**Background**
We need a free-standing six-drawer chest for bedrooms and hallways. It holds linen, accessories and papers, with lamps and books on top. Its look is six square drawer fronts, each with a large, shallow round hollow. It is delivered assembled and two people carry it in. We expect to sell 500 a year.

**Goals**
- Each drawer takes 10 kg, A4 sheets (210 x 297 mm) lying flat, and a 200 mm stack of folded linen.
- Each drawer travels at least 200 mm to a positive stop. When loaded, it moves with no more than 30 N on its handle.
- The top carries 70 kg, spread evenly, and sags no more than 1 mm between its supports.
- The hollow in each front is at least 220 mm across and 8 mm deep.
- Scratched tops, sides and fronts can be sanded and refinished.
- Standing unfixed on a hard, level floor, the chest stays upright with all six drawers fully open and 10 kg in each.
- A wall fixing comes with it. With that in use, the chest must not fall when a 27 kg child hangs on an open drawer.

**Constraints**
- Overall size: at most 1100 mm wide, 450 mm deep and 1000 mm high.
- Empty mass: at most 70 kg.
- With the drawers shut, nothing on them stands more than 5 mm past the front of the case, since the chest may stand in a passage.
- At least 120 mm stays clear beneath the whole underside between the legs, for cleaning.
- Heated indoor rooms at 40 to 60 % relative humidity. Drawers must not bind at either end of that range.
- If a foot catches while the chest is pushed along, it must take 300 N sideways.

# The design

**Six open drawers against one case**

The hardest line in the brief is the chest standing unfixed with every drawer open and loaded. It settles the depth, the slides, the back and the legs, so I start there.

First the grid. Two columns of three would save width. At the full 1000 mm height, over 120 mm of clear floor and a 56 mm base frame, three rows between 18 mm panels get 251 mm each. A square drawer of that size, less slides and box sides, is 201 mm wide inside, too narrow for A4. Three columns of two give openings of 306 x 308 mm in a case 990 mm wide and 880 mm high. The boxes are then 256 mm wide and 224 mm deep inside.

The depth adds up from the front: 39 mm for the front and handle, a 324 mm box, 7 mm of room, a 25 mm back, and 5 mm to hide the screw heads. That makes 400 mm. The box is 306 mm long inside, or 302 mm past the knob's screw head, so A4 lies flat.

A drawer weighs about 4.1 kg, or 14.1 kg loaded. Wooden runners at a friction of 0.3 would need 138 N x 0.3 = 41 N, over the limit, so I use ball slides. Full-extension ones are tempting, but stability rules them out. With 230 mm of travel, six loaded drawers pull forward with about 58 N m about the middle of the front feet. The back, 11.7 kg at 357 mm, gives 41 N m against that, and the rest of the case about 40 N m. That leaves 23 N m. Opening 95 mm further would cost 84.6 kg x 9.81 x 0.095 m = 79 N m, and the chest would fall. So the slide is a 325 mm partial-extension one, rated at 45 kg a pair. A 20 kg pair would carry the drawer, but not a child on it as well. A 350 mm slide would run into the back.

The same sum sets the back. A plain 12 mm board would leave only about 3 N m. I make it 25 mm MDF, with a 12 mm flange screwed into a rebate all round. It also keeps the case square.

**Legs that reach forward**

The legs are turned, 60 mm at the top and 32 mm at the foot, and lean out 10 degrees. This carries each foot 37 mm outward, 23 mm of it toward the front or rear. Upright legs under the same tops would lose about 28 N m, more than the 23 N m in hand. Upright legs moved out to where the feet now stand would show 4 mm past the case.

Each leg leans along a base rail. Two long rails crossing under the middle would run at only 22 degrees to the chest's length, and the lean would gain 14 mm instead of 23. So four short rails run at 39 degrees from a central spine. Rails and spine are 56 mm high, which leaves 154 mm to the floor.

A foot caught with 300 N puts 300 N x 210 mm = 63 N m on the leg's top. Two 5 x 50 screws come down through the bottom panel into the leg. With 24 mm of lever they pull about 1.3 kN each. I estimate that 36 mm of thread in end grain holds about 3 kN. Two 10 mm dowels into the rail add to that.

**Solid wood that moves**

Veneered board would keep its size, but carving would cut through the veneer, and refinishing soon would. The case, fronts and base are solid teak, edge-glued where wide, stained and lacquered. Between 40 and 60 % humidity it moves about 0.7 % across the grain: 2.8 mm in the 400 mm depth and 2.1 mm in a front's height.

I let the grain run round the case, along the top and bottom and up the sides and dividers, so that all change depth together and the glued dowel joints stay at rest. What crosses that grain gets play. The slides are fixed at their front hole, with slots of 4 mm play behind. The base's 5 mm screws stand in 8 mm holes.

The panels are 18 mm. Two dividers carry the top at 324 mm pitch, so 700 N sags it about 0.05 mm; on the sides alone it would sag about 4 mm. Each side stands 120 mm outside the leg centres. About 310 N there bends the bottom panel with 37 N m, or about 2 MPa.

Slides on the two faces of a divider use hole sets 32 mm apart. Their screws go in 14.8 mm from each face, so in 18 mm they would otherwise meet. Three front rails, doweled between the uprights, hold the openings at 306 mm. The boxes are 280.2 mm wide, which leaves 12.9 mm a side for slides that take 12.7 to 13.2 mm.

**A handle inside the hollow**

A knob on a flat front would stand out into the passage. Here the hollow solves it: the front sits back in its opening, and a brass knob of 12 x 25 mm stands in the middle of the dish, ending flush with the case. The dish leaves room for the fingers. It is about 250 mm across and 11 mm deep, carved in a blank that tapers to 12 mm at its edges. The gaps are 2 mm at the sides and 3.5 mm above and below, where the wood moves.

The boxes are MDF, which stays flat and takes clean grooves: 12 mm sides, 9 mm ends and a 6 mm bottom glued in all round. Even if only two sides held it, the bottom would sag about 1.3 mm under 100 N. The slides lie level with the knob, so a pull does not pitch the drawer.

**Making 500 a year**

That number does not pay for moulds or dies, so everything is sawn, routed, turned or bored in jigs. The top, bottom and sides are routed from both faces, and the rebates in the top and bottom stop in reliefs that the sides cover. Fronts are drilled and squared from their flat backs, then carved with a ball cutter, so there are no undercuts. Legs are turned over-long, then cut at the lean in a fixture. Box walls are grooved from one face. Knobs are turned from bar. Slides, screws, dowels, nylon glides and wall straps are bought.

The case rails of the slides go on while the panels lie flat. The frame is glued up from left to right, set on the bottom's dowels and closed with the top. The base is doweled together and screwed on from above. Back and straps follow. Each box is glued round its bottom, gets its slide rails, front and knob, and is pushed in until the latches click.

**Check against the brief**

- Size: met, 990 x 400 x 880 mm.
- Mass: met, about 61.5 kg. Teak is 47 litres x 0.65 = 30.5 kg, MDF 36 litres x 0.75 = 27 kg, and slides 3.3 kg.
- Drawer load and room: met. 14.1 kg runs on a 45 kg pair, A4 lies flat, and there is 224 mm for linen.
- Travel: met, 230 mm to a latch. But the rear 124 mm of the inside stays under the case.
- Pull: to be tested. At a friction of 0.05 I get 7 N when shut. Fully open, the load hangs 85 mm ahead of an 80 mm ball row, which raises it to at least 22 N. The detent adds to the first pull, and so will a drawer interlock.
- Top: met, about 0.05 mm.
- Hollow: met, about 250 mm across and 11 mm deep.
- Refinishing: met, solid wood throughout on top, sides and fronts.
- Front projection: met, the knobs end flush.
- Floor clearance: met, 154 mm under the rails.
- Humidity: met for the fronts, which grow about 1 mm at each edge, into 3.5 mm. To be tested for the MDF boxes, which have only 0.4 mm to grow in width before the slides are too tight.
- Caught foot: to be tested, on the screws' hold in end grain and on the wood under their heads.
- Upright with all drawers open: met, with 23 N m left for loads centred in their boxes. That allows all six loads to lie up to about 39 mm ahead of the middle, but not heaped at the front.
- Child, with the wall fixing: to be tested. Two 130 mm straps, rated 1000 N each, run from the dividers' upper screws to the wall just above the top. They are short, so the chest does not fall far into them. I estimate a peak of 710 to 840 N in each. That is close to their rating, but takes several open drawers, which the interlock asked for below would prevent.

The weak spots follow from these choices. Unfixed, with six empty drawers open, about 250 N on one front tips the chest, less than that child weighs. It would also fail the US tip test, ASTM F2057-23. So it should always be strapped. Since some will not be, it needs an interlock that lets out one drawer at a time. That need is missed: the model has no interlock. Still to be worked out is how to link three columns. A bar beside the boxes can lock the drawer above or below, but the columns must also be joined past the dividers, with only 7 mm free behind the boxes, and the pull must stay within 30 N. Before release the chest must get that interlock and pass the US test with it. It then tips only above 400 N. The short slides and the heavy back stay, since the brief wants the chest to stand with all six drawers open, as they could be if the interlock failed. A child on a drawer also strains the slides, which may be damaged. They then bear 14.1 + 27 = 41 kg, twice the rating of a 20 kg pair 10 mm thick. That is why they are 12.7 mm thick and rated at 45, though it costs the boxes 5 mm of width. But the child's share hangs at the very front, where it strains the balls most, so before release a test must show that they do not let the drawer drop. And the 325 mm slide with these slots has to be ordered to size.

design.py (build123d, millimetres) builds the pieces and their assembly, and ends with product, the parts list, where each made piece names the folder of its shop programs. Its other words: bodies: what moves as one, the first standing still; joins: how the copies of a body hold; joints: a tree, each at 0 in the pose drawn; flexible: thin and springy; stops: copies that meet at the end of a range; order: each copy with the way it comes from, and how far; show: about six seconds of the product at work; carries: the load of its use; yearly: how many are made in a year; spec: the ratings, loads, sizes and flows of such a product.

FILE: design.py
"""Six-drawer chest with dished fronts: a solid-wood case on splayed legs, with drawers on ball slides."""
from collections import namedtuple
from math import cos, radians, tan

from build123d import *


WOOD = "teak"

# Case
WIDTH, DEPTH, HEIGHT = 990, 400, 880
CLEARANCE = 210  # floor to case
PANEL = 18
EASE = 1.5  # radius of the outer edges; all others are broken by sanding and drawn sharp
OPEN_W = (WIDTH - 4 * PANEL) / 3
OPEN_H = (HEIGHT - CLEARANCE - 3 * PANEL) / 2
SIDE_H = 2 * OPEN_H + PANEL
INNER_W = WIDTH - 2 * PANEL
MID_Z = (HEIGHT + CLEARANCE) / 2
FACE_Y, REAR_Y = -DEPTH / 2, DEPTH / 2
COLUMNS = [k * (OPEN_W + PANEL) for k in (-1, 0, 1)]
ROWS = [k * (OPEN_H + PANEL) / 2 for k in (1, -1)]  # above the middle of the case
CELLS = dict(enumerate([(x, MID_Z + z) for z in ROWS for x in COLUMNS], 1))  # drawer number: middle of its opening
DIVIDERS = [k * (OPEN_W + PANEL) / 2 for k in (-1, 1)]
WALLS = [-(WIDTH - PANEL) / 2, *DIVIDERS, (WIDTH - PANEL) / 2]
FRONT_RAIL_W = 64  # the rails between the two rows, front to rear

# Case joints
FIT = 0.2  # play in a glued groove
CORNER = 5  # radius of the router cutter
CASE_DOWEL, CASE_DOWEL_L, THROUGH_DOWEL_L = 8, 30, 50  # the long ones pass through a divider into two rails
CASE_DOWEL_FACE = 11  # its length in a panel's face
CASE_DOWEL_EDGE = CASE_DOWEL_L - CASE_DOWEL_FACE
CASE_DOWELS = (-160, -64, 48, 144)
RAIL_DOWELS = [FACE_Y + k * FRONT_RAIL_W / 4 for k in (1, 3)]
GLUE_ROOM = 1  # under each end of a dowel

# Back: a thick board that outweighs the open drawers. Its flange lies in a rebate, deep enough to hide the screw heads.
BACK_T, FLANGE_T, BACK_SET, BACK_PLAY = 25, 12, 5, 0.5
REBATE = 12
BACK_OUT = REAR_Y - BACK_SET
BACK_Y, LEDGE_Y = BACK_OUT - BACK_T, BACK_OUT - FLANGE_T
BODY_W, BODY_H = INNER_W - 2 * BACK_PLAY, SIDE_H - 2 * BACK_PLAY
BACK_W, BACK_H = BODY_W + 2 * REBATE, BODY_H + 2 * REBATE
BACK_SCREWS_X = (-405, -135, 135, 405)  # into top and bottom
BACK_SCREWS_Z = (-270, 0, 270)  # into sides and dividers
BACK_HOLE, DIVIDER_HOLE = 4, 5.5

# Anti-tip straps, under the upper screws of the dividers. They end just above the top, which leaves little slack, and span a skirting board.
STRAP_L, STRAP_W, STRAP_T, STRAP_END = 130, 20, 1.5, 15
PACK = (80, 60, 10)  # the bag with their wall screws and plugs, delivered in a drawer

# Wood screws, all with flat-bottomed heads
Screw = namedtuple("Screw", "d length head head_h pilot")
BACK_SCREW = Screw(3.5, 40, 7, 2.6, 2.5)  # pan head
SLIDE_SCREW = Screw(4, 16, 7.5, 1.8, 2.8)  # low pan head, slide to case
BOX_SCREW = SLIDE_SCREW._replace(length=10)  # slide to drawer
FRONT_SCREW = Screw(4, 25, 12, 2.5, 2.8)  # washer head
FRAME_SCREW = Screw(5, 50, 14, 3, 3.5)  # washer head, for base and dividers
TIP_ROOM = 0.5  # under a screw's point

# Drawer front and knob
GAP_W, GAP_H = 2, 3.5  # round a front; the larger gap is across its grain
FRONT_W, FRONT_H = OPEN_W - 2 * GAP_W, OPEN_H - 2 * GAP_H  # edge-glued boards, grain level
CUSHION = [(12, 0, 2), (21, 14, 55), (28, 34, 112)]  # thickness, inset from the edge, corner radius
EDGE_T, FRONT_T = CUSHION[0][0], CUSHION[-1][0]
DISH_R, DISH_FLOOR = 680, 15
KNOB_D, KNOB_L, KNOB_EDGE = 12, 25, 1
SEAT_D, SEAT_Z = 12.5, 14  # flat under the knob
M4, M4_HOLE, M4_CORE = 4, 4.5, 3.3  # ISO metric M4 x 0.7
KNOB_THREAD, KNOB_BORE = 12, 16
FRONT_SCREWS = [(x, z) for x in (-105, 105) for z in (-64, 64)]
FLOAT_HOLE, KNOB_HOLE = 7, 5.5  # in the box front: the carved front is set to its gaps, and can swell
DRAWER_Y = FACE_Y + KNOB_L + SEAT_Z  # back of the front: the knob ends flush with the case

# Ball slides of two rails, 35 x 325, level with the knob; holes are measured from the front end
SLIDE_H, SLIDE_L, STROKE = 35, 325, 230
SLIDE_ROOM = 12.9  # between case and box; the slide takes 12.7 to 13.2
SLIDE_T, SLIDE_HOLE, SLIDE_SLOT = 1.2, 4.3, 4  # steel, holes, play in the slots
INNER_H, CHANNEL, INNER_CHANNEL = 26.6, 11.9, 9.7  # height of the drawer rail, depths of both rails
BALL_D, BALL_Z, BALL_ROW = 4, 7.5, 80
LUG_X, LUG_H = 10, 6  # out-stop on the case rail
LATCH_L, LATCH_ROOT, LATCH_W, LATCH_T, LATCH_BITE = 32, 10, 10, 0.8, 2  # spring latch in the drawer rail
SLIDE_SET = 2  # behind the drawer front
SLIDE_Y = DRAWER_Y + SLIDE_SET
SLIDE_HOLES = {1: (37, 165, 261), -1: (69, 197, 293)}  # 32 mm system; used on walls that look to +x and -x, so that screws miss
BOX_HOLES = (-128, 0, 128)  # from the middle of the box side

# Drawer box, centred on the knob
BOX_L, BOX_H, SIDE_T, END_T = 324, 240, 12, 9
BOX_W = OPEN_W - 2 * SLIDE_ROOM
BOX_INNER = BOX_W - 2 * SIDE_T
LAP, DADO = 6, 4  # depth of the corner rebates and of the bottom's groove
FLOOR_T, FLOOR_Z = 6, 13 - BOX_H / 2  # box bottom
SAWN_PLAY = 0.5  # between a sawn edge and the floor of its groove

# Base: a spine that forks to the four legs
LEG_TOP, LEG_FOOT, FOOT_R, LEAN = 60, 32, 3, 10
GLIDE_D, GLIDE_T = 25, 2  # hard, so that it bears out to its rim
LEG_L = (CLEARANCE - GLIDE_T) / cos(radians(LEAN))
LEG_SPARE = 8  # turned past both ends, for the leaning cuts
LEG_FLAT = 21  # from the leg's axis to the rail's seat
RAIL_H, RAIL_ANGLE = 56, 39
RAIL_T = 30
FORK_X, REACH = 180, 240  # the rails' lines meet at FORK_X, REACH from the top of each leg
SPINE_L, SPINE_T = 460, 20
BASE_DOWEL, BASE_DOWEL_L = 10, 60
LEG_BORE, FORK_BORE = BASE_DOWEL_L / 2 + GLUE_ROOM, (BASE_DOWEL_L - SPINE_T) / 2 + GLUE_ROOM
BASE_DOWELS = (15, 39)  # below the rail's top
FORK_DOWEL_X = 27  # beyond the fork
LEG_SCREWS = [(-3, y) for y in (-13, 13)]  # down through the bottom into a leg's top, on both sides of its dowels
RAIL_SCREW_X = 100  # along the rail
BASE_HOLE, BASE_BORE, BASE_SINK = 8, 18, 4  # wide holes and counterbores let the bottom swell

# M4 hardware
KNOB_SCREW_L, PAN_D, PAN_H, PAN_R = 30, 8, 3.1, 1.6  # ISO 7045
WASHER_D, WASHER_HOLE, WASHER_T = 12, 4.3, 1  # ISO 7093

LOW = (Align.CENTER, Align.CENTER, Align.MIN)
HIGH = (Align.CENTER, Align.CENTER, Align.MAX)
UP, DOWN, LEFT, RIGHT, FORE, AFT = (0, 0, 1), (0, 0, -1), (-1, 0, 0), (1, 0, 0), (0, -1, 0), (0, 1, 0)

# In a rail's frame x runs from the fork to the leg, and z = 0 is the rail's top. A leg's +x faces its rail.
LEG_PLACE = Pos(REACH, 0, 0) * Rot(0, 0, 180) * Rot(0, LEAN, 0) * Pos(0, 0, -LEG_L)
FOOT_PLANE, CROWN_PLANE = (Plane(Pos(0, 0, z) * Rot(0, -LEAN, 0)) for z in (0, LEG_L))
RAIL_FRAMES = {hand: [Rot(0, 0, turn) * Pos(FORK_X, 0, CLEARANCE) * Rot(0, 0, hand * RAIL_ANGLE) for turn in (0, 180)] for hand in (1, -1)}
LEGS = [frame * LEG_PLACE for frame in RAIL_FRAMES[1] + RAIL_FRAMES[-1]]
BASE_SCREWS = ([at * CROWN_PLANE.location * Pos(x, y) for at in LEGS for x, y in LEG_SCREWS]
               + [frame * Pos(RAIL_SCREW_X, 0) for frame in RAIL_FRAMES[1] + RAIL_FRAMES[-1]])
BASE_HOLES = [(at.position.X, at.position.Y) for at in BASE_SCREWS]
DECK_DOWELS = [(x, y) for x in WALLS for y in CASE_DOWELS]


def pilot(screw, grip):
    """Diameter and depth of the pilot hole for a screw that first passes so much."""
    return screw.pilot, screw.length - grip + TIP_ROOM


BACK_PILOT, DIVIDER_PILOT, BASE_PILOT = pilot(BACK_SCREW, FLANGE_T), pilot(FRAME_SCREW, BACK_T), pilot(FRAME_SCREW, PANEL - BASE_SINK)
SLIDE_PILOT, BOX_PILOT, FRONT_PILOT = pilot(SLIDE_SCREW, SLIDE_T), pilot(BOX_SCREW, SLIDE_T), pilot(FRONT_SCREW, END_T)
FACE_BORE, EDGE_BORE = (CASE_DOWEL, CASE_DOWEL_FACE + GLUE_ROOM), (CASE_DOWEL, CASE_DOWEL_EDGE + GLUE_ROOM)


def bore(places, d, depth=None):
    with Locations(*places):
        Hole(d / 2, depth)


def upright(origin, normal):
    """Stands a flat piece up, its y vertical and its z along the normal."""
    return Plane(origin, x_dir=Vector(0, 0, 1).cross(Vector(normal)), z_dir=normal).location


def leg_seat(depth):
    """On the leg's flat, so far below the case; z points into the rail."""
    return Pos(LEG_FLAT, 0, LEG_L + LEG_FLAT * tan(radians(LEAN)) - depth / cos(radians(LEAN))) * Rot(0, 90, 0)


def fork_seat(hand, depth):
    """On a rail's face against the spine, so far below the case; z points into the spine."""
    return Rot(0, 0, -hand * RAIL_ANGLE) * upright((FORK_DOWEL_X, hand * SPINE_T / 2, -depth), (0, -hand, 0))


# Case panels lie flat: x along the grain, y as in the chest, the inner face on z = 0.
def slide_pilots(face):
    """Pilot holes of two slides on an upright panel; face is 1 for a wall that looks to +x."""
    return [(row, SLIDE_Y + y) for row in ROWS for y in SLIDE_HOLES[face]]


def end_seats(length, places):
    """Where dowels enter both ends of a panel or rail."""
    return [upright((k * length / 2, y, -PANEL / 2), (k, 0, 0)) for k in (-1, 1) for y in places]


def rear_seats(places, y=LEDGE_Y, z=-REBATE / 2):
    """Where the back's screws enter a panel's rear edge."""
    return [upright((x, y, z), AFT) for x in places]


RAIL_BORES = [(0, y) for y in RAIL_DOWELS]
DIVIDER_PILOTS = slide_pilots(1) + slide_pilots(-1)
DIVIDER_SEATS = rear_seats(BACK_SCREWS_Z, BACK_Y, -PANEL / 2)
REBATE_END = INNER_W / 2 + REBATE - CORNER  # the cutter's centre


def make_top():
    with BuildPart() as panel:
        Box(WIDTH, DEPTH, PANEL, align=HIGH)  # edge-glued boards
        fillet(panel.edges().filter_by(Axis.Z) + panel.edges().group_by(Axis.Z)[0], EASE)
        with BuildSketch():
            with Locations((0, REAR_Y)):
                Rectangle(INNER_W + 2 * REBATE, 2 * (REAR_Y - LEDGE_Y))
            with Locations((-REBATE_END, LEDGE_Y), (REBATE_END, LEDGE_Y)):
                Circle(CORNER)  # reliefs for the back's square corners, covered by the sides
        extrude(amount=-REBATE, mode=Mode.SUBTRACT)
        bore(DECK_DOWELS, *FACE_BORE)
        bore(rear_seats(BACK_SCREWS_X), *BACK_PILOT)
    return panel.part


def make_bottom():
    with BuildPart() as bottom:
        add(make_top())
        with Locations(*BASE_HOLES):
            CounterBoreHole(BASE_HOLE / 2, BASE_BORE / 2, BASE_SINK)
    return bottom.part


def side(face):
    with BuildPart() as panel:
        Box(SIDE_H, DEPTH, PANEL, align=HIGH)
        fillet(panel.edges().filter_by(Axis.X).group_by(Axis.Z)[0], EASE)
        with Locations((0, REAR_Y)):
            Box(SIDE_H, 2 * (REAR_Y - LEDGE_Y), REBATE, align=HIGH, mode=Mode.SUBTRACT)
        bore(slide_pilots(face), *SLIDE_PILOT)
        bore(RAIL_BORES, *FACE_BORE)
        bore(end_seats(SIDE_H, CASE_DOWELS), *EDGE_BORE)
        bore(rear_seats(BACK_SCREWS_Z), *BACK_PILOT)
    return panel.part


def make_left_side():
    return side(1)


def make_right_side():
    return side(-1)


def make_divider():
    with BuildPart() as divider:
        with Locations((0, (FACE_Y + BACK_Y) / 2)):
            Box(SIDE_H, BACK_Y - FACE_Y, PANEL, align=HIGH)
        bore(DIVIDER_PILOTS, SLIDE_SCREW.pilot)
        bore(RAIL_BORES, CASE_DOWEL)
        bore(end_seats(SIDE_H, CASE_DOWELS), *EDGE_BORE)
        bore(DIVIDER_SEATS, *DIVIDER_PILOT)
    return divider.part


def make_front_rail():
    """Between two drawers of a column; its length sets the width of their openings."""
    with BuildPart() as bar:
        with Locations((0, FACE_Y + FRONT_RAIL_W / 2)):
            Box(OPEN_W, FRONT_RAIL_W, PANEL, align=HIGH)
        bore(end_seats(OPEN_W, RAIL_DOWELS), *EDGE_BORE)
    return bar.part


BACK_HOLES = ([(x, k * (SIDE_H + REBATE) / 2) for k in (-1, 1) for x in BACK_SCREWS_X]
              + [(k * (INNER_W + REBATE) / 2, z) for k in (-1, 1) for z in BACK_SCREWS_Z])
DIVIDER_HOLES = [(x, z) for z in BACK_SCREWS_Z for x in DIVIDERS]
STRAP_HOLES = DIVIDER_HOLES[-2:]


def make_back():
    """The inner face lies on z = 0."""
    with BuildPart() as back:
        Box(BODY_W, BODY_H, BACK_T, align=HIGH)
        with Locations((0, 0, -BACK_T)):
            Box(BACK_W, BACK_H, FLANGE_T, align=LOW)
        bore(BACK_HOLES, BACK_HOLE)
        bore(DIVIDER_HOLES, DIVIDER_HOLE)
    return back.part


def cushion():
    """The front's rounded face, before the dish is carved."""
    with BuildPart() as pad:
        for thickness, inset, radius in CUSHION:
            with BuildSketch(Plane.XY.offset(thickness)):
                RectangleRounded(FRONT_W - 2 * inset, FRONT_H - 2 * inset, radius)
        loft()
    return pad.part


def make_front():
    with BuildPart() as front:
        with BuildSketch():
            RectangleRounded(FRONT_W, FRONT_H, CUSHION[0][2])
        extrude(amount=EDGE_T)
        add(cushion())
        with Locations((0, 0, DISH_FLOOR + DISH_R)):
            Sphere(DISH_R, mode=Mode.SUBTRACT)
        with Locations((0, 0, FRONT_T)):
            CounterBoreHole(M4_HOLE / 2, SEAT_D / 2, FRONT_T - SEAT_Z)
        bore(FRONT_SCREWS, *FRONT_PILOT)
    return front.part


def make_knob():
    with BuildPart() as knob:
        Cylinder(KNOB_D / 2, KNOB_L, align=LOW)
        fillet(knob.edges().sort_by(Axis.Z)[-1], KNOB_EDGE)
        Hole(M4 / 2, KNOB_THREAD)
        Hole(M4_CORE / 2, KNOB_BORE)
    return knob.part


# Box walls lie flat: y is the height above the knob, the inner face on z = 0.
END_W = BOX_INNER + 2 * LAP
FLOOR_W, FLOOR_L = (size + 2 * (DADO - SAWN_PLAY) for size in (BOX_INNER, BOX_L - 2 * END_T))
BOX_SEATS = [Pos(x, 0, -SIDE_T) * Rot(180, 0, 0) for x in BOX_HOLES]


def box_wall(length, thickness):
    with BuildPart() as wall:
        Box(length, BOX_H, thickness, align=HIGH)
        with Locations((0, FLOOR_Z + FIT / 2)):
            Box(length, FLOOR_T + FIT, DADO, align=HIGH, mode=Mode.SUBTRACT)
    return wall.part


def make_box_side():
    with BuildPart() as wall:
        add(box_wall(BOX_L, SIDE_T))
        with Locations((-BOX_L / 2, 0), (BOX_L / 2, 0)):
            Box(2 * END_T, BOX_H, LAP, align=HIGH, mode=Mode.SUBTRACT)
        bore(BOX_SEATS, *BOX_PILOT)
    return wall.part


def make_box_back():
    return box_wall(END_W, END_T)


def make_box_front():
    with BuildPart() as wall:
        add(box_wall(END_W, END_T))
        Hole(KNOB_HOLE / 2)
        bore(FRONT_SCREWS, FLOAT_HOLE)
    return wall.part


def make_box_bottom():
    with BuildPart() as floor:
        Box(FLOOR_W, FLOOR_L, FLOOR_T)
    return floor.part


def leg_radius(z):
    return (LEG_FOOT + (LEG_TOP - LEG_FOOT) * z / LEG_L) / 2


def make_leg():
    with BuildPart() as leg:
        with Locations((0, 0, -LEG_SPARE)):
            Cone(leg_radius(-LEG_SPARE), leg_radius(LEG_L + LEG_SPARE), LEG_L + 2 * LEG_SPARE, align=LOW)
        split(bisect_by=FOOT_PLANE, keep=Keep.TOP)
        split(bisect_by=CROWN_PLANE, keep=Keep.BOTTOM)
        fillet(leg.faces().filter_by(GeomType.PLANE).sort_by(Axis.Z)[0].edges(), FOOT_R)
        with Locations(leg_seat(0)):
            Box(2 * RAIL_H / cos(radians(LEAN)), LEG_TOP, LEG_TOP, align=LOW, mode=Mode.SUBTRACT)
        bore([leg_seat(depth) for depth in BASE_DOWELS], BASE_DOWEL, LEG_BORE)
        bore([CROWN_PLANE.location * Pos(x, y) for x, y in LEG_SCREWS], *BASE_PILOT)
    return leg.part


def rail(hand):
    """Runs from the spine's flank to a leg's flat, with two dowels at each end."""
    with BuildPart() as bar:
        with Locations((REACH / 2, 0, 0)):
            Box(2 * REACH, RAIL_T, RAIL_H, align=HIGH)
        split(bisect_by=Plane(LEG_PLACE * leg_seat(0)), keep=Keep.TOP)
        split(bisect_by=Plane(fork_seat(hand, 0)), keep=Keep.BOTTOM)
        bore([LEG_PLACE * leg_seat(depth) for depth in BASE_DOWELS], BASE_DOWEL, LEG_BORE)
        bore([fork_seat(hand, depth) for depth in BASE_DOWELS], BASE_DOWEL, FORK_BORE)
        bore([(RAIL_SCREW_X, 0)], *BASE_PILOT)
    return bar.part


def make_left_rail():
    return rail(1)  # front left and rear right


def make_right_rail():
    return rail(-1)  # front right and rear left


SPINE_DOWELS = [(k * (FORK_X + FORK_DOWEL_X), 0, -depth) for k in (-1, 1) for depth in BASE_DOWELS]


def make_spine():
    with BuildPart() as spine:
        Box(SPINE_L, SPINE_T, RAIL_H, align=HIGH)
        bore([upright(at, AFT) for at in SPINE_DOWELS], BASE_DOWEL)
    return spine.part


# Bought parts
def make_dowel(d, length):
    with BuildPart() as dowel:
        Cylinder(d / 2, length)
        chamfer(dowel.edges().filter_by(GeomType.CIRCLE), 1)
    return dowel.part


def make_wood_screw(screw):
    d, length, head, head_h, _ = screw
    with BuildPart() as body:
        with BuildSketch(Plane.XZ):
            Polygon((0, head_h), (0, -length), (d / 20, -length), (d / 2, 0.8 * d - length), (d / 2, 0), (head / 2, 0),
                    (head / 2, head_h / 2), (head / 4, head_h), align=None)
        revolve(axis=Axis.Z)
    return body.part


def make_knob_screw():
    with BuildPart() as screw:
        Cylinder(PAN_D / 2, PAN_H, align=LOW)
        fillet(screw.edges().sort_by(Axis.Z)[-1], PAN_R)
        Cylinder(M4 / 2, KNOB_SCREW_L, align=HIGH)
    return screw.part


def make_washer():
    with BuildPart() as washer:
        Cylinder(WASHER_D / 2, WASHER_T, align=LOW)
        Hole(WASHER_HOLE / 2)
    return washer.part


# A slide runs back along x from its front end, and the case's wall lies on z = 0.
BALL_TRACKS = [Pos(0, k * (SLIDE_H + INNER_H - 2 * SLIDE_T) / 4, BALL_Z) * Rot(0, 90, 0) for k in (-1, 1)]
INNER_HOLES = [BOX_L / 2 - SLIDE_SET + x for x in BOX_HOLES]


def channel(length, height, depth):
    with BuildPart() as strip:
        with Locations((length / 2, 0)):
            Box(length, height, depth, align=LOW)
        fillet(strip.edges().filter_by(Axis.X).group_by(Axis.Z)[0], SLIDE_T)
        with Locations((length / 2, 0, SLIDE_T)):
            Box(length, height - 2 * SLIDE_T, depth, align=LOW, mode=Mode.SUBTRACT)
    return strip.part


def make_case_slide():
    """Held by its front hole; the slots behind let the solid wall swell."""
    with BuildPart() as outer:
        add(channel(SLIDE_L, SLIDE_H, CHANNEL))
        with Locations(*BALL_TRACKS):
            Cylinder(BALL_D / 2, BALL_ROW, align=LOW)  # rows of balls
        with Locations((SLIDE_L - SLIDE_T / 2, 0)):
            Box(SLIDE_T, SLIDE_H / 3, SLIDE_ROOM - SLIDE_T / 2, align=LOW)  # closing stop; its rubber hold-in detent is left out
        with Locations((LUG_X - SLIDE_T / 2, 0)):
            Box(SLIDE_T, LATCH_W, LUG_H, align=LOW)
        with BuildSketch():
            for first, *others in SLIDE_HOLES.values():
                with Locations((first, 0)):
                    Circle(SLIDE_HOLE / 2)
                with Locations(*[(x, 0) for x in others]):
                    SlotCenterToCenter(SLIDE_SLOT, SLIDE_HOLE)
        extrude(amount=SLIDE_T, mode=Mode.SUBTRACT)
    return outer.part

def make_drawer_slide():
    with BuildPart() as inner:
        add(Pos(0, 0, SLIDE_ROOM) * Rot(180, 0, 0) * channel(SLIDE_L - SLIDE_T, INNER_H, INNER_CHANNEL))
        with Locations(*BALL_TRACKS):
            Cylinder(BALL_D / 2 + 0.05, SLIDE_L, align=LOW, mode=Mode.SUBTRACT)
        bore([(x, 0, SLIDE_ROOM) for x in INNER_HOLES], SLIDE_HOLE)
    return inner.part


def make_latch():
    """Springs over the lug as the drawer goes in, and butts on it at the end of the stroke."""
    tip, web = LUG_X + STROKE, SLIDE_ROOM - SLIDE_T - LATCH_T
    underside = [(tip, LUG_H - LATCH_BITE), (tip + LATCH_L, web), (tip + LATCH_L + LATCH_ROOT, web)]
    with BuildPart() as latch:
        with BuildSketch(Plane.XZ):
            Polygon(*underside, *[(x, z + LATCH_T) for x, z in reversed(underside)], align=None)
        extrude(amount=LATCH_W / 2, both=True)  # the finger lever that releases it is left out
    return latch.part

def make_strap():
    """Hangs from one eyelet until the other is screwed to the wall."""
    with BuildPart() as strap:
        with Locations((0, STRAP_END - STRAP_L / 2)):
            Box(STRAP_W, STRAP_L, STRAP_T, align=LOW)
        bore([(0, 0), (0, 2 * STRAP_END - STRAP_L)], DIVIDER_HOLE)
    return strap.part


def make_pack():
    with BuildPart() as pack:
        Box(*PACK, align=LOW)
        fillet(pack.edges(), PACK[2] / 3)
    return pack.part


def make_glide():
    with BuildPart() as glide:
        Cylinder(GLIDE_D / 2, GLIDE_T, align=HIGH)
    return glide.part


if __name__ == "__main__":
    drawers = [Pos(x, DRAWER_Y, z) for x, z in CELLS.values()]
    slides = [(Plane((x - k * OPEN_W / 2, SLIDE_Y, z), x_dir=AFT, z_dir=(k, 0, 0)).location, k) for x, z in CELLS.values() for k in (1, -1)]
    box_fronts = [at * upright((0, END_T, 0), AFT) for at in drawers]
    back_face = upright((0, BACK_OUT, MID_Z), AFT)
    dowel_z, dowel_x = ((span - CASE_DOWEL_L) / 2 + CASE_DOWEL_FACE for span in (SIDE_H, INNER_W))

    divider, front_rail, front, knob = make_divider(), make_front_rail(), make_front(), make_knob()
    box_side, box_front, box_back, box_bottom = make_box_side(), make_box_front(), make_box_back(), make_box_bottom()
    leg, left_rail, right_rail, glide = make_leg(), make_left_rail(), make_right_rail(), make_glide()
    case_dowel, through_dowel = make_dowel(CASE_DOWEL, CASE_DOWEL_L), make_dowel(CASE_DOWEL, THROUGH_DOWEL_L)
    base_dowel, knob_screw, washer = make_dowel(BASE_DOWEL, BASE_DOWEL_L), make_knob_screw(), make_washer()
    back_screw, slide_screw, box_screw, front_screw, frame_screw = map(make_wood_screw, (BACK_SCREW, SLIDE_SCREW, BOX_SCREW, FRONT_SCREW, FRAME_SCREW))
    case_slide, drawer_slide, latch, strap = make_case_slide(), make_drawer_slide(), make_latch(), make_strap()

    assembly = Compound(children=[
        Pos(0, 0, CLEARANCE + PANEL) * make_bottom(),  # Bottom-1
        Pos(0, 0, HEIGHT - PANEL) * Rot(0, 180, 0) * make_top(),  # Top-1
        Pos(-INNER_W / 2, 0, MID_Z) * Rot(0, 90, 0) * make_left_side(),  # Left side-1
        Pos(INNER_W / 2, 0, MID_Z) * Rot(0, -90, 0) * make_right_side(),  # Right side-1
        *[Pos(x - PANEL / 2, 0, MID_Z) * Rot(0, -90, 0) * divider for x in DIVIDERS],  # Divider
        *[Pos(x, 0, MID_Z + PANEL / 2) * front_rail for x in COLUMNS],  # Front rail
        *[Pos(x, y, MID_Z + k * dowel_z) * case_dowel for k in (-1, 1) for x, y in DECK_DOWELS],  # Case dowel
        *[Pos(k * dowel_x, y, MID_Z) * Rot(0, 90, 0) * case_dowel for k in (-1, 1) for y in RAIL_DOWELS],  # Rail dowel
        *[Pos(x, y, MID_Z) * Rot(0, 90, 0) * through_dowel for x in DIVIDERS for y in RAIL_DOWELS],  # Through dowel
        upright((0, BACK_Y, MID_Z), FORE) * make_back(),  # Back-1
        *[back_face * Pos(x, z) * back_screw for x, z in BACK_HOLES],  # Back screw
        *[back_face * Pos(x, z) * strap for x, z in STRAP_HOLES],  # Anti-tip strap
        *[back_face * Pos(*at, STRAP_T * (at in STRAP_HOLES)) * frame_screw for at in DIVIDER_HOLES],  # Divider screw
        *[at * case_slide for at, _ in slides],  # Slide case rail
        *[at * Pos(x, 0, SLIDE_T) * slide_screw for at, k in slides for x in SLIDE_HOLES[k]],  # Slide screw
        *[at * drawer_slide for at, _ in slides],  # Slide drawer rail
        *[at * latch for at, _ in slides],  # Slide latch
        *[at * Pos(x, 0, SLIDE_ROOM - SLIDE_T) * Rot(180, 0, 0) * box_screw for at, _ in slides for x in INNER_HOLES],  # Box screw
        Pos(0, 0, CLEARANCE) * make_spine(),  # Spine-1
        *[frame * left_rail for frame in RAIL_FRAMES[1]],  # Left rail
        *[frame * right_rail for frame in RAIL_FRAMES[-1]],  # Right rail
        *[at * leg for at in LEGS],  # Leg
        *[at * FOOT_PLANE.location * glide for at in LEGS],  # Glide
        *[at * leg_seat(depth) * base_dowel for at in LEGS for depth in BASE_DOWELS],  # Leg dowel
        *[Pos(0, 0, CLEARANCE) * upright(at, AFT) * base_dowel for at in SPINE_DOWELS],  # Fork dowel
        *[at * Pos(0, 0, PANEL - BASE_SINK) * frame_screw for at in BASE_SCREWS],  # Base screw
        *[at * upright((0, 0, 0), FORE) * front for at in drawers],  # Drawer front
        *[at * upright((0, -SEAT_Z, 0), FORE) * knob for at in drawers],  # Knob
        *[at * upright((-k * BOX_INNER / 2, BOX_L / 2, 0), (k, 0, 0)) * box_side for at in drawers for k in (1, -1)],  # Box side
        *[at * box_front for at in box_fronts],  # Box front
        *[at * upright((0, BOX_L - END_T, 0), FORE) * box_back for at in drawers],  # Box back
        *[at * Pos(0, BOX_L / 2, FLOOR_Z) * box_bottom for at in drawers],  # Box bottom
        *[at * Pos(x, z) * front_screw for at in box_fronts for x, z in FRONT_SCREWS],  # Front screw
        *[at * washer for at in box_fronts],  # Knob washer
        *[at * Pos(0, 0, WASHER_T) * knob_screw for at in box_fronts],  # Knob screw, thread lock
        drawers[0] * Pos(0, BOX_L - PACK[0], FLOOR_Z + FLOOR_T / 2) * make_pack(),  # Wall fixing pack-1
    ])


def copies(name, count, batch=1):
    """The names of the batch-th run of count copies."""
    return [f"{name}-{(batch - 1) * count + k + 1}" for k in range(count)]


def put(names, way=None, travel=40):
    return {"put": names, "from": way, "travel": travel} if way else {"put": names}


def fitted(parts, screw_name, numbers, ways):
    """Rails of the slides, each with its three screws; odd numbers come the first way."""
    return [put(names, ways[1 - n % 2]) for n in numbers for names in ([f"{part}-{n}" for part in parts], copies(screw_name, 3, n))]


def drawer_steps(n):
    left, right = copies("Box side", 2, n)
    return [put([left]), put([f"Box bottom-{n}"], RIGHT), put([f"Box front-{n}"], FORE), put([f"Box back-{n}"], AFT), put([right], RIGHT),
            *fitted(["Slide drawer rail", "Slide latch"], "Box screw", (2 * n - 1, 2 * n), (LEFT, RIGHT)),
            put([f"Drawer front-{n}"], FORE), put(copies("Front screw", 4, n) + [f"Knob washer-{n}"], AFT),
            put([f"{KNOB_SCREW}-{n}"], AFT), put([f"Knob-{n}"], FORE)] + [put(["Wall fixing pack-1"], UP, BOX_H)] * (n == 1)


def wood_screw(screw, head):
    return {"bought": f"{head} wood screw {screw.d} x {screw.length}, cross recess, zinc steel", "material": "mild steel", "finish": "zinc steel",
            "threads": [{"male": True, "d": screw.d, "pitch": -0.45 * screw.d, "from": [0, 0, 0], "to": [0, 0, -screw.length]}]}


def dowel(d, length, grams):
    return {"bought": f"wood dowel {d} x {length}, beech, fluted", "material": "beech", "finish": "beech", "grams": grams}


KNOB_SCREW = "Knob screw, thread lock"
WALL_SLIDES = {"Left side-1": (1, 7), "Divider-1": (2, 3, 8, 9), "Divider-2": (4, 5, 10, 11), "Right side-1": (6, 12)}
WALL_NAMES = list(WALL_SLIDES)
WALL_DOWELS = [copies("Rail dowel", 2), copies("Through dowel", 2), copies("Through dowel", 2, 2), copies("Rail dowel", 2, 2)]
RAILS = copies("Left rail", 2) + copies("Right rail", 2)
LEG_WAYS = [tuple(-Plane(at).x_dir) for at in LEGS]
STAIN, DARK = "#3e2f26 walnut", "#221c19 paint"  # walnut is the colour of the stain, not the wood
SLIDE = {"bought": f"partial-extension ball slide {SLIDE_H} x {SLIDE_L}, opens {STROKE}, 12.7 thick, 45 kg a pair, black, hold-in detent, release lever",
         "material": "zinc steel", "finish": "blackened steel"}

product = {
    "name": "Six-drawer chest with dished fronts",
    "yearly": 500,
    "pieces": {
        **{name: {"folder": name.lower().replace(" ", "_"), "material": WOOD, "finish": STAIN}
           for name in ("Top", "Bottom", "Left side", "Right side", "Divider", "Front rail", "Spine", "Left rail", "Right rail", "Leg", "Drawer front")},
        **{name: {"folder": name.lower().replace(" ", "_"), "material": "MDF", "finish": DARK}
           for name in ("Back", "Box side", "Box front", "Box back", "Box bottom")},
        "Knob": {"folder": "knob", "material": "brass C360", "finish": "brass"},
        "Slide case rail": SLIDE | {"grams": 156},
        "Slide drawer rail": SLIDE | {"grams": 118},
        "Slide latch": SLIDE | {"material": "spring steel", "grams": 3, "flexible": True},
        **{name: dowel(CASE_DOWEL, CASE_DOWEL_L, 1) for name in ("Case dowel", "Rail dowel")},
        "Through dowel": dowel(CASE_DOWEL, THROUGH_DOWEL_L, 1.7),
        **{name: dowel(BASE_DOWEL, BASE_DOWEL_L, 3.1) for name in ("Leg dowel", "Fork dowel")},
        "Back screw": wood_screw(BACK_SCREW, "pan-head"),
        "Slide screw": wood_screw(SLIDE_SCREW, "low pan-head"),
        "Box screw": wood_screw(BOX_SCREW, "low pan-head"),
        "Front screw": wood_screw(FRONT_SCREW, "washer-head"),
        **{name: wood_screw(FRAME_SCREW, "washer-head") for name in ("Base screw", "Divider screw")},
        KNOB_SCREW: {"bought": f"ISO7045 M4x{KNOB_SCREW_L}"},
        "Knob washer": {"bought": "large or penny washer ISO7093 M4, 12 x 1, zinc steel", "material": "mild steel", "finish": "zinc steel", "grams": 0.8},
        "Anti-tip strap": {"bought": f"furniture anti-tip strap {STRAP_W} x {STRAP_L}, polyester webbing with two eyelets, 1000 N",
                           "material": "fabric", "finish": "black fabric", "grams": 4},
        "Wall fixing pack": {"bought": "bag of 2 washer-head wall screws 5 x 50, 2 nylon plugs 8 x 40 and the tip-over warning",
                             "material": "HDPE", "finish": "white plastic", "grams": 25},
        "Glide": {"bought": "self-adhesive nylon glide 25 x 2", "material": "PA6", "finish": "dark brown plastic", "grams": 1.1},
    },
    "bodies": {
        "case": ["Bottom-1"],
        **{f"drawer {n}": [f"{name}-{n}" for name in ("Drawer front", "Knob", "Box front", "Box back", "Box bottom", "Knob washer", KNOB_SCREW)]
           + copies("Box side", 2, n) + copies("Slide drawer rail", 2, n) + copies("Slide latch", 2, n)
           + copies("Box screw", 6, n) + copies("Front screw", 4, n) + ["Wall fixing pack-1"] * (n == 1) for n in CELLS},
    },
    "joins": [["Wall fixing pack-1", "Box bottom-1", "rests"]] + [[a, b, "glue"] for a, b in [
        *[(pin, panel) for k, pair in enumerate([(deck, wall) for deck in ("Bottom-1", "Top-1") for wall in WALL_NAMES], 1)
          for pin in copies("Case dowel", 4, k) for panel in pair],
        *[(deck, wall) for deck in ("Bottom-1", "Top-1") for wall in WALL_NAMES],
        *[(pin, wall) for wall, pins in zip(WALL_NAMES, WALL_DOWELS) for pin in pins],
        *[(f"Front rail-{n}", piece) for n in (1, 2, 3) for k in (n - 1, n) for piece in (WALL_NAMES[k], *WALL_DOWELS[k])],
        *[(pin, "Spine-1") for pin in copies("Fork dowel", 4)],
        *[(piece, bar) for bar, end in zip(RAILS, (2, 1, 2, 1)) for piece in ["Spine-1", *copies("Fork dowel", 2, end)]],
        *[(pin, piece) for n, bar in enumerate(RAILS, 1) for pin in copies("Leg dowel", 2, n) for piece in (bar, f"Leg-{n}")],
        *[(f"Leg-{n}", piece) for n, bar in enumerate(RAILS, 1) for piece in (bar, f"Glide-{n}")],
        *[(wall, f"{name}-{n}") for n in CELLS for wall in copies("Box side", 2, n) for name in ("Box front", "Box back", "Box bottom")],
        *[(f"Box bottom-{n}", f"{name}-{n}") for n in CELLS for name in ("Box front", "Box back")],
    ]],
    "joints": [{"name": f"pull {n}", "type": "slide", "on": "case", "moves": f"drawer {n}", "at": [x, DRAWER_Y, z], "axis": FORE,
                "range": [0, STROKE]} for n, (x, z) in CELLS.items()],
    "stops": [{"joint": f"pull {n}", "at": end, "between": [f"{name}-{2 * n}", f"Slide case rail-{2 * n}"]}
              for n in CELLS for end, name in ((0, "Slide drawer rail"), (STROKE, "Slide latch"))],
    "order": [
        *[{"group": wall, "steps": [put([wall]), *fitted(["Slide case rail"], "Slide screw", numbers, (RIGHT, LEFT))]}
          for wall, numbers in WALL_SLIDES.items()],
        {"group": "frame", "steps": [
            put(["@Left side-1"]), put(WALL_DOWELS[0], RIGHT),
            *[put(names, RIGHT) for n in (1, 2, 3) for names in ([f"Front rail-{n}"], WALL_DOWELS[n], [f"@{WALL_NAMES[n]}"])]]},
        {"group": "base", "steps": [
            put(["Spine-1"]), put(copies("Fork dowel", 4), AFT, 60),
            *[put([bar], way) for bar, way in zip(RAILS, (AFT, FORE, FORE, AFT))],
            *[put(names, way, 70) for n, way in enumerate(LEG_WAYS, 1) for names in (copies("Leg dowel", 2, n), [f"Leg-{n}"])],
            put(copies("Glide", 4), DOWN)]},
        *[{"group": f"drawer {n}", "steps": drawer_steps(n)} for n in CELLS],
        put(["Bottom-1"]), put(copies("Case dowel", 16), UP), put(["@frame"], UP), put(copies("Case dowel", 16, 2), UP), put(["Top-1"], UP),
        put(["@base"], DOWN), put(copies("Base screw", len(BASE_SCREWS)), UP, 60),
        put(["Back-1"], AFT), put(copies("Back screw", len(BACK_HOLES)), AFT, 50),
        put(copies("Anti-tip strap", 2), AFT), put(copies("Divider screw", len(DIVIDER_HOLES)), AFT, 60),
        *[put([f"@drawer {n}"], FORE, DEPTH) for n in CELLS],
    ],
    "show": [
        {"move": {"pull 5": STROKE}, "seconds": 1.2},
        {"move": {"pull 3": 0.6 * STROKE, "pull 1": 0.3 * STROKE}, "seconds": 1.2},
        {"move": {"pull 1": 0, "pull 3": 0, "pull 5": 0}, "seconds": 1.2},
        {"move": {"pull 2": STROKE, "pull 4": 0.5 * STROKE, "pull 6": 0.5 * STROKE}, "seconds": 1.2},
        {"move": {"pull 2": 0, "pull 4": 0, "pull 6": 0}, "seconds": 1.2},
    ],
    "carries": [{"on": ["Top-1"], "newtons": 700}, *[{"on": [f"Box bottom-{n}"], "newtons": 100} for n in CELLS]],
    "spec": {"size": [WIDTH, DEPTH, HEIGHT], "grams": 59450},
}
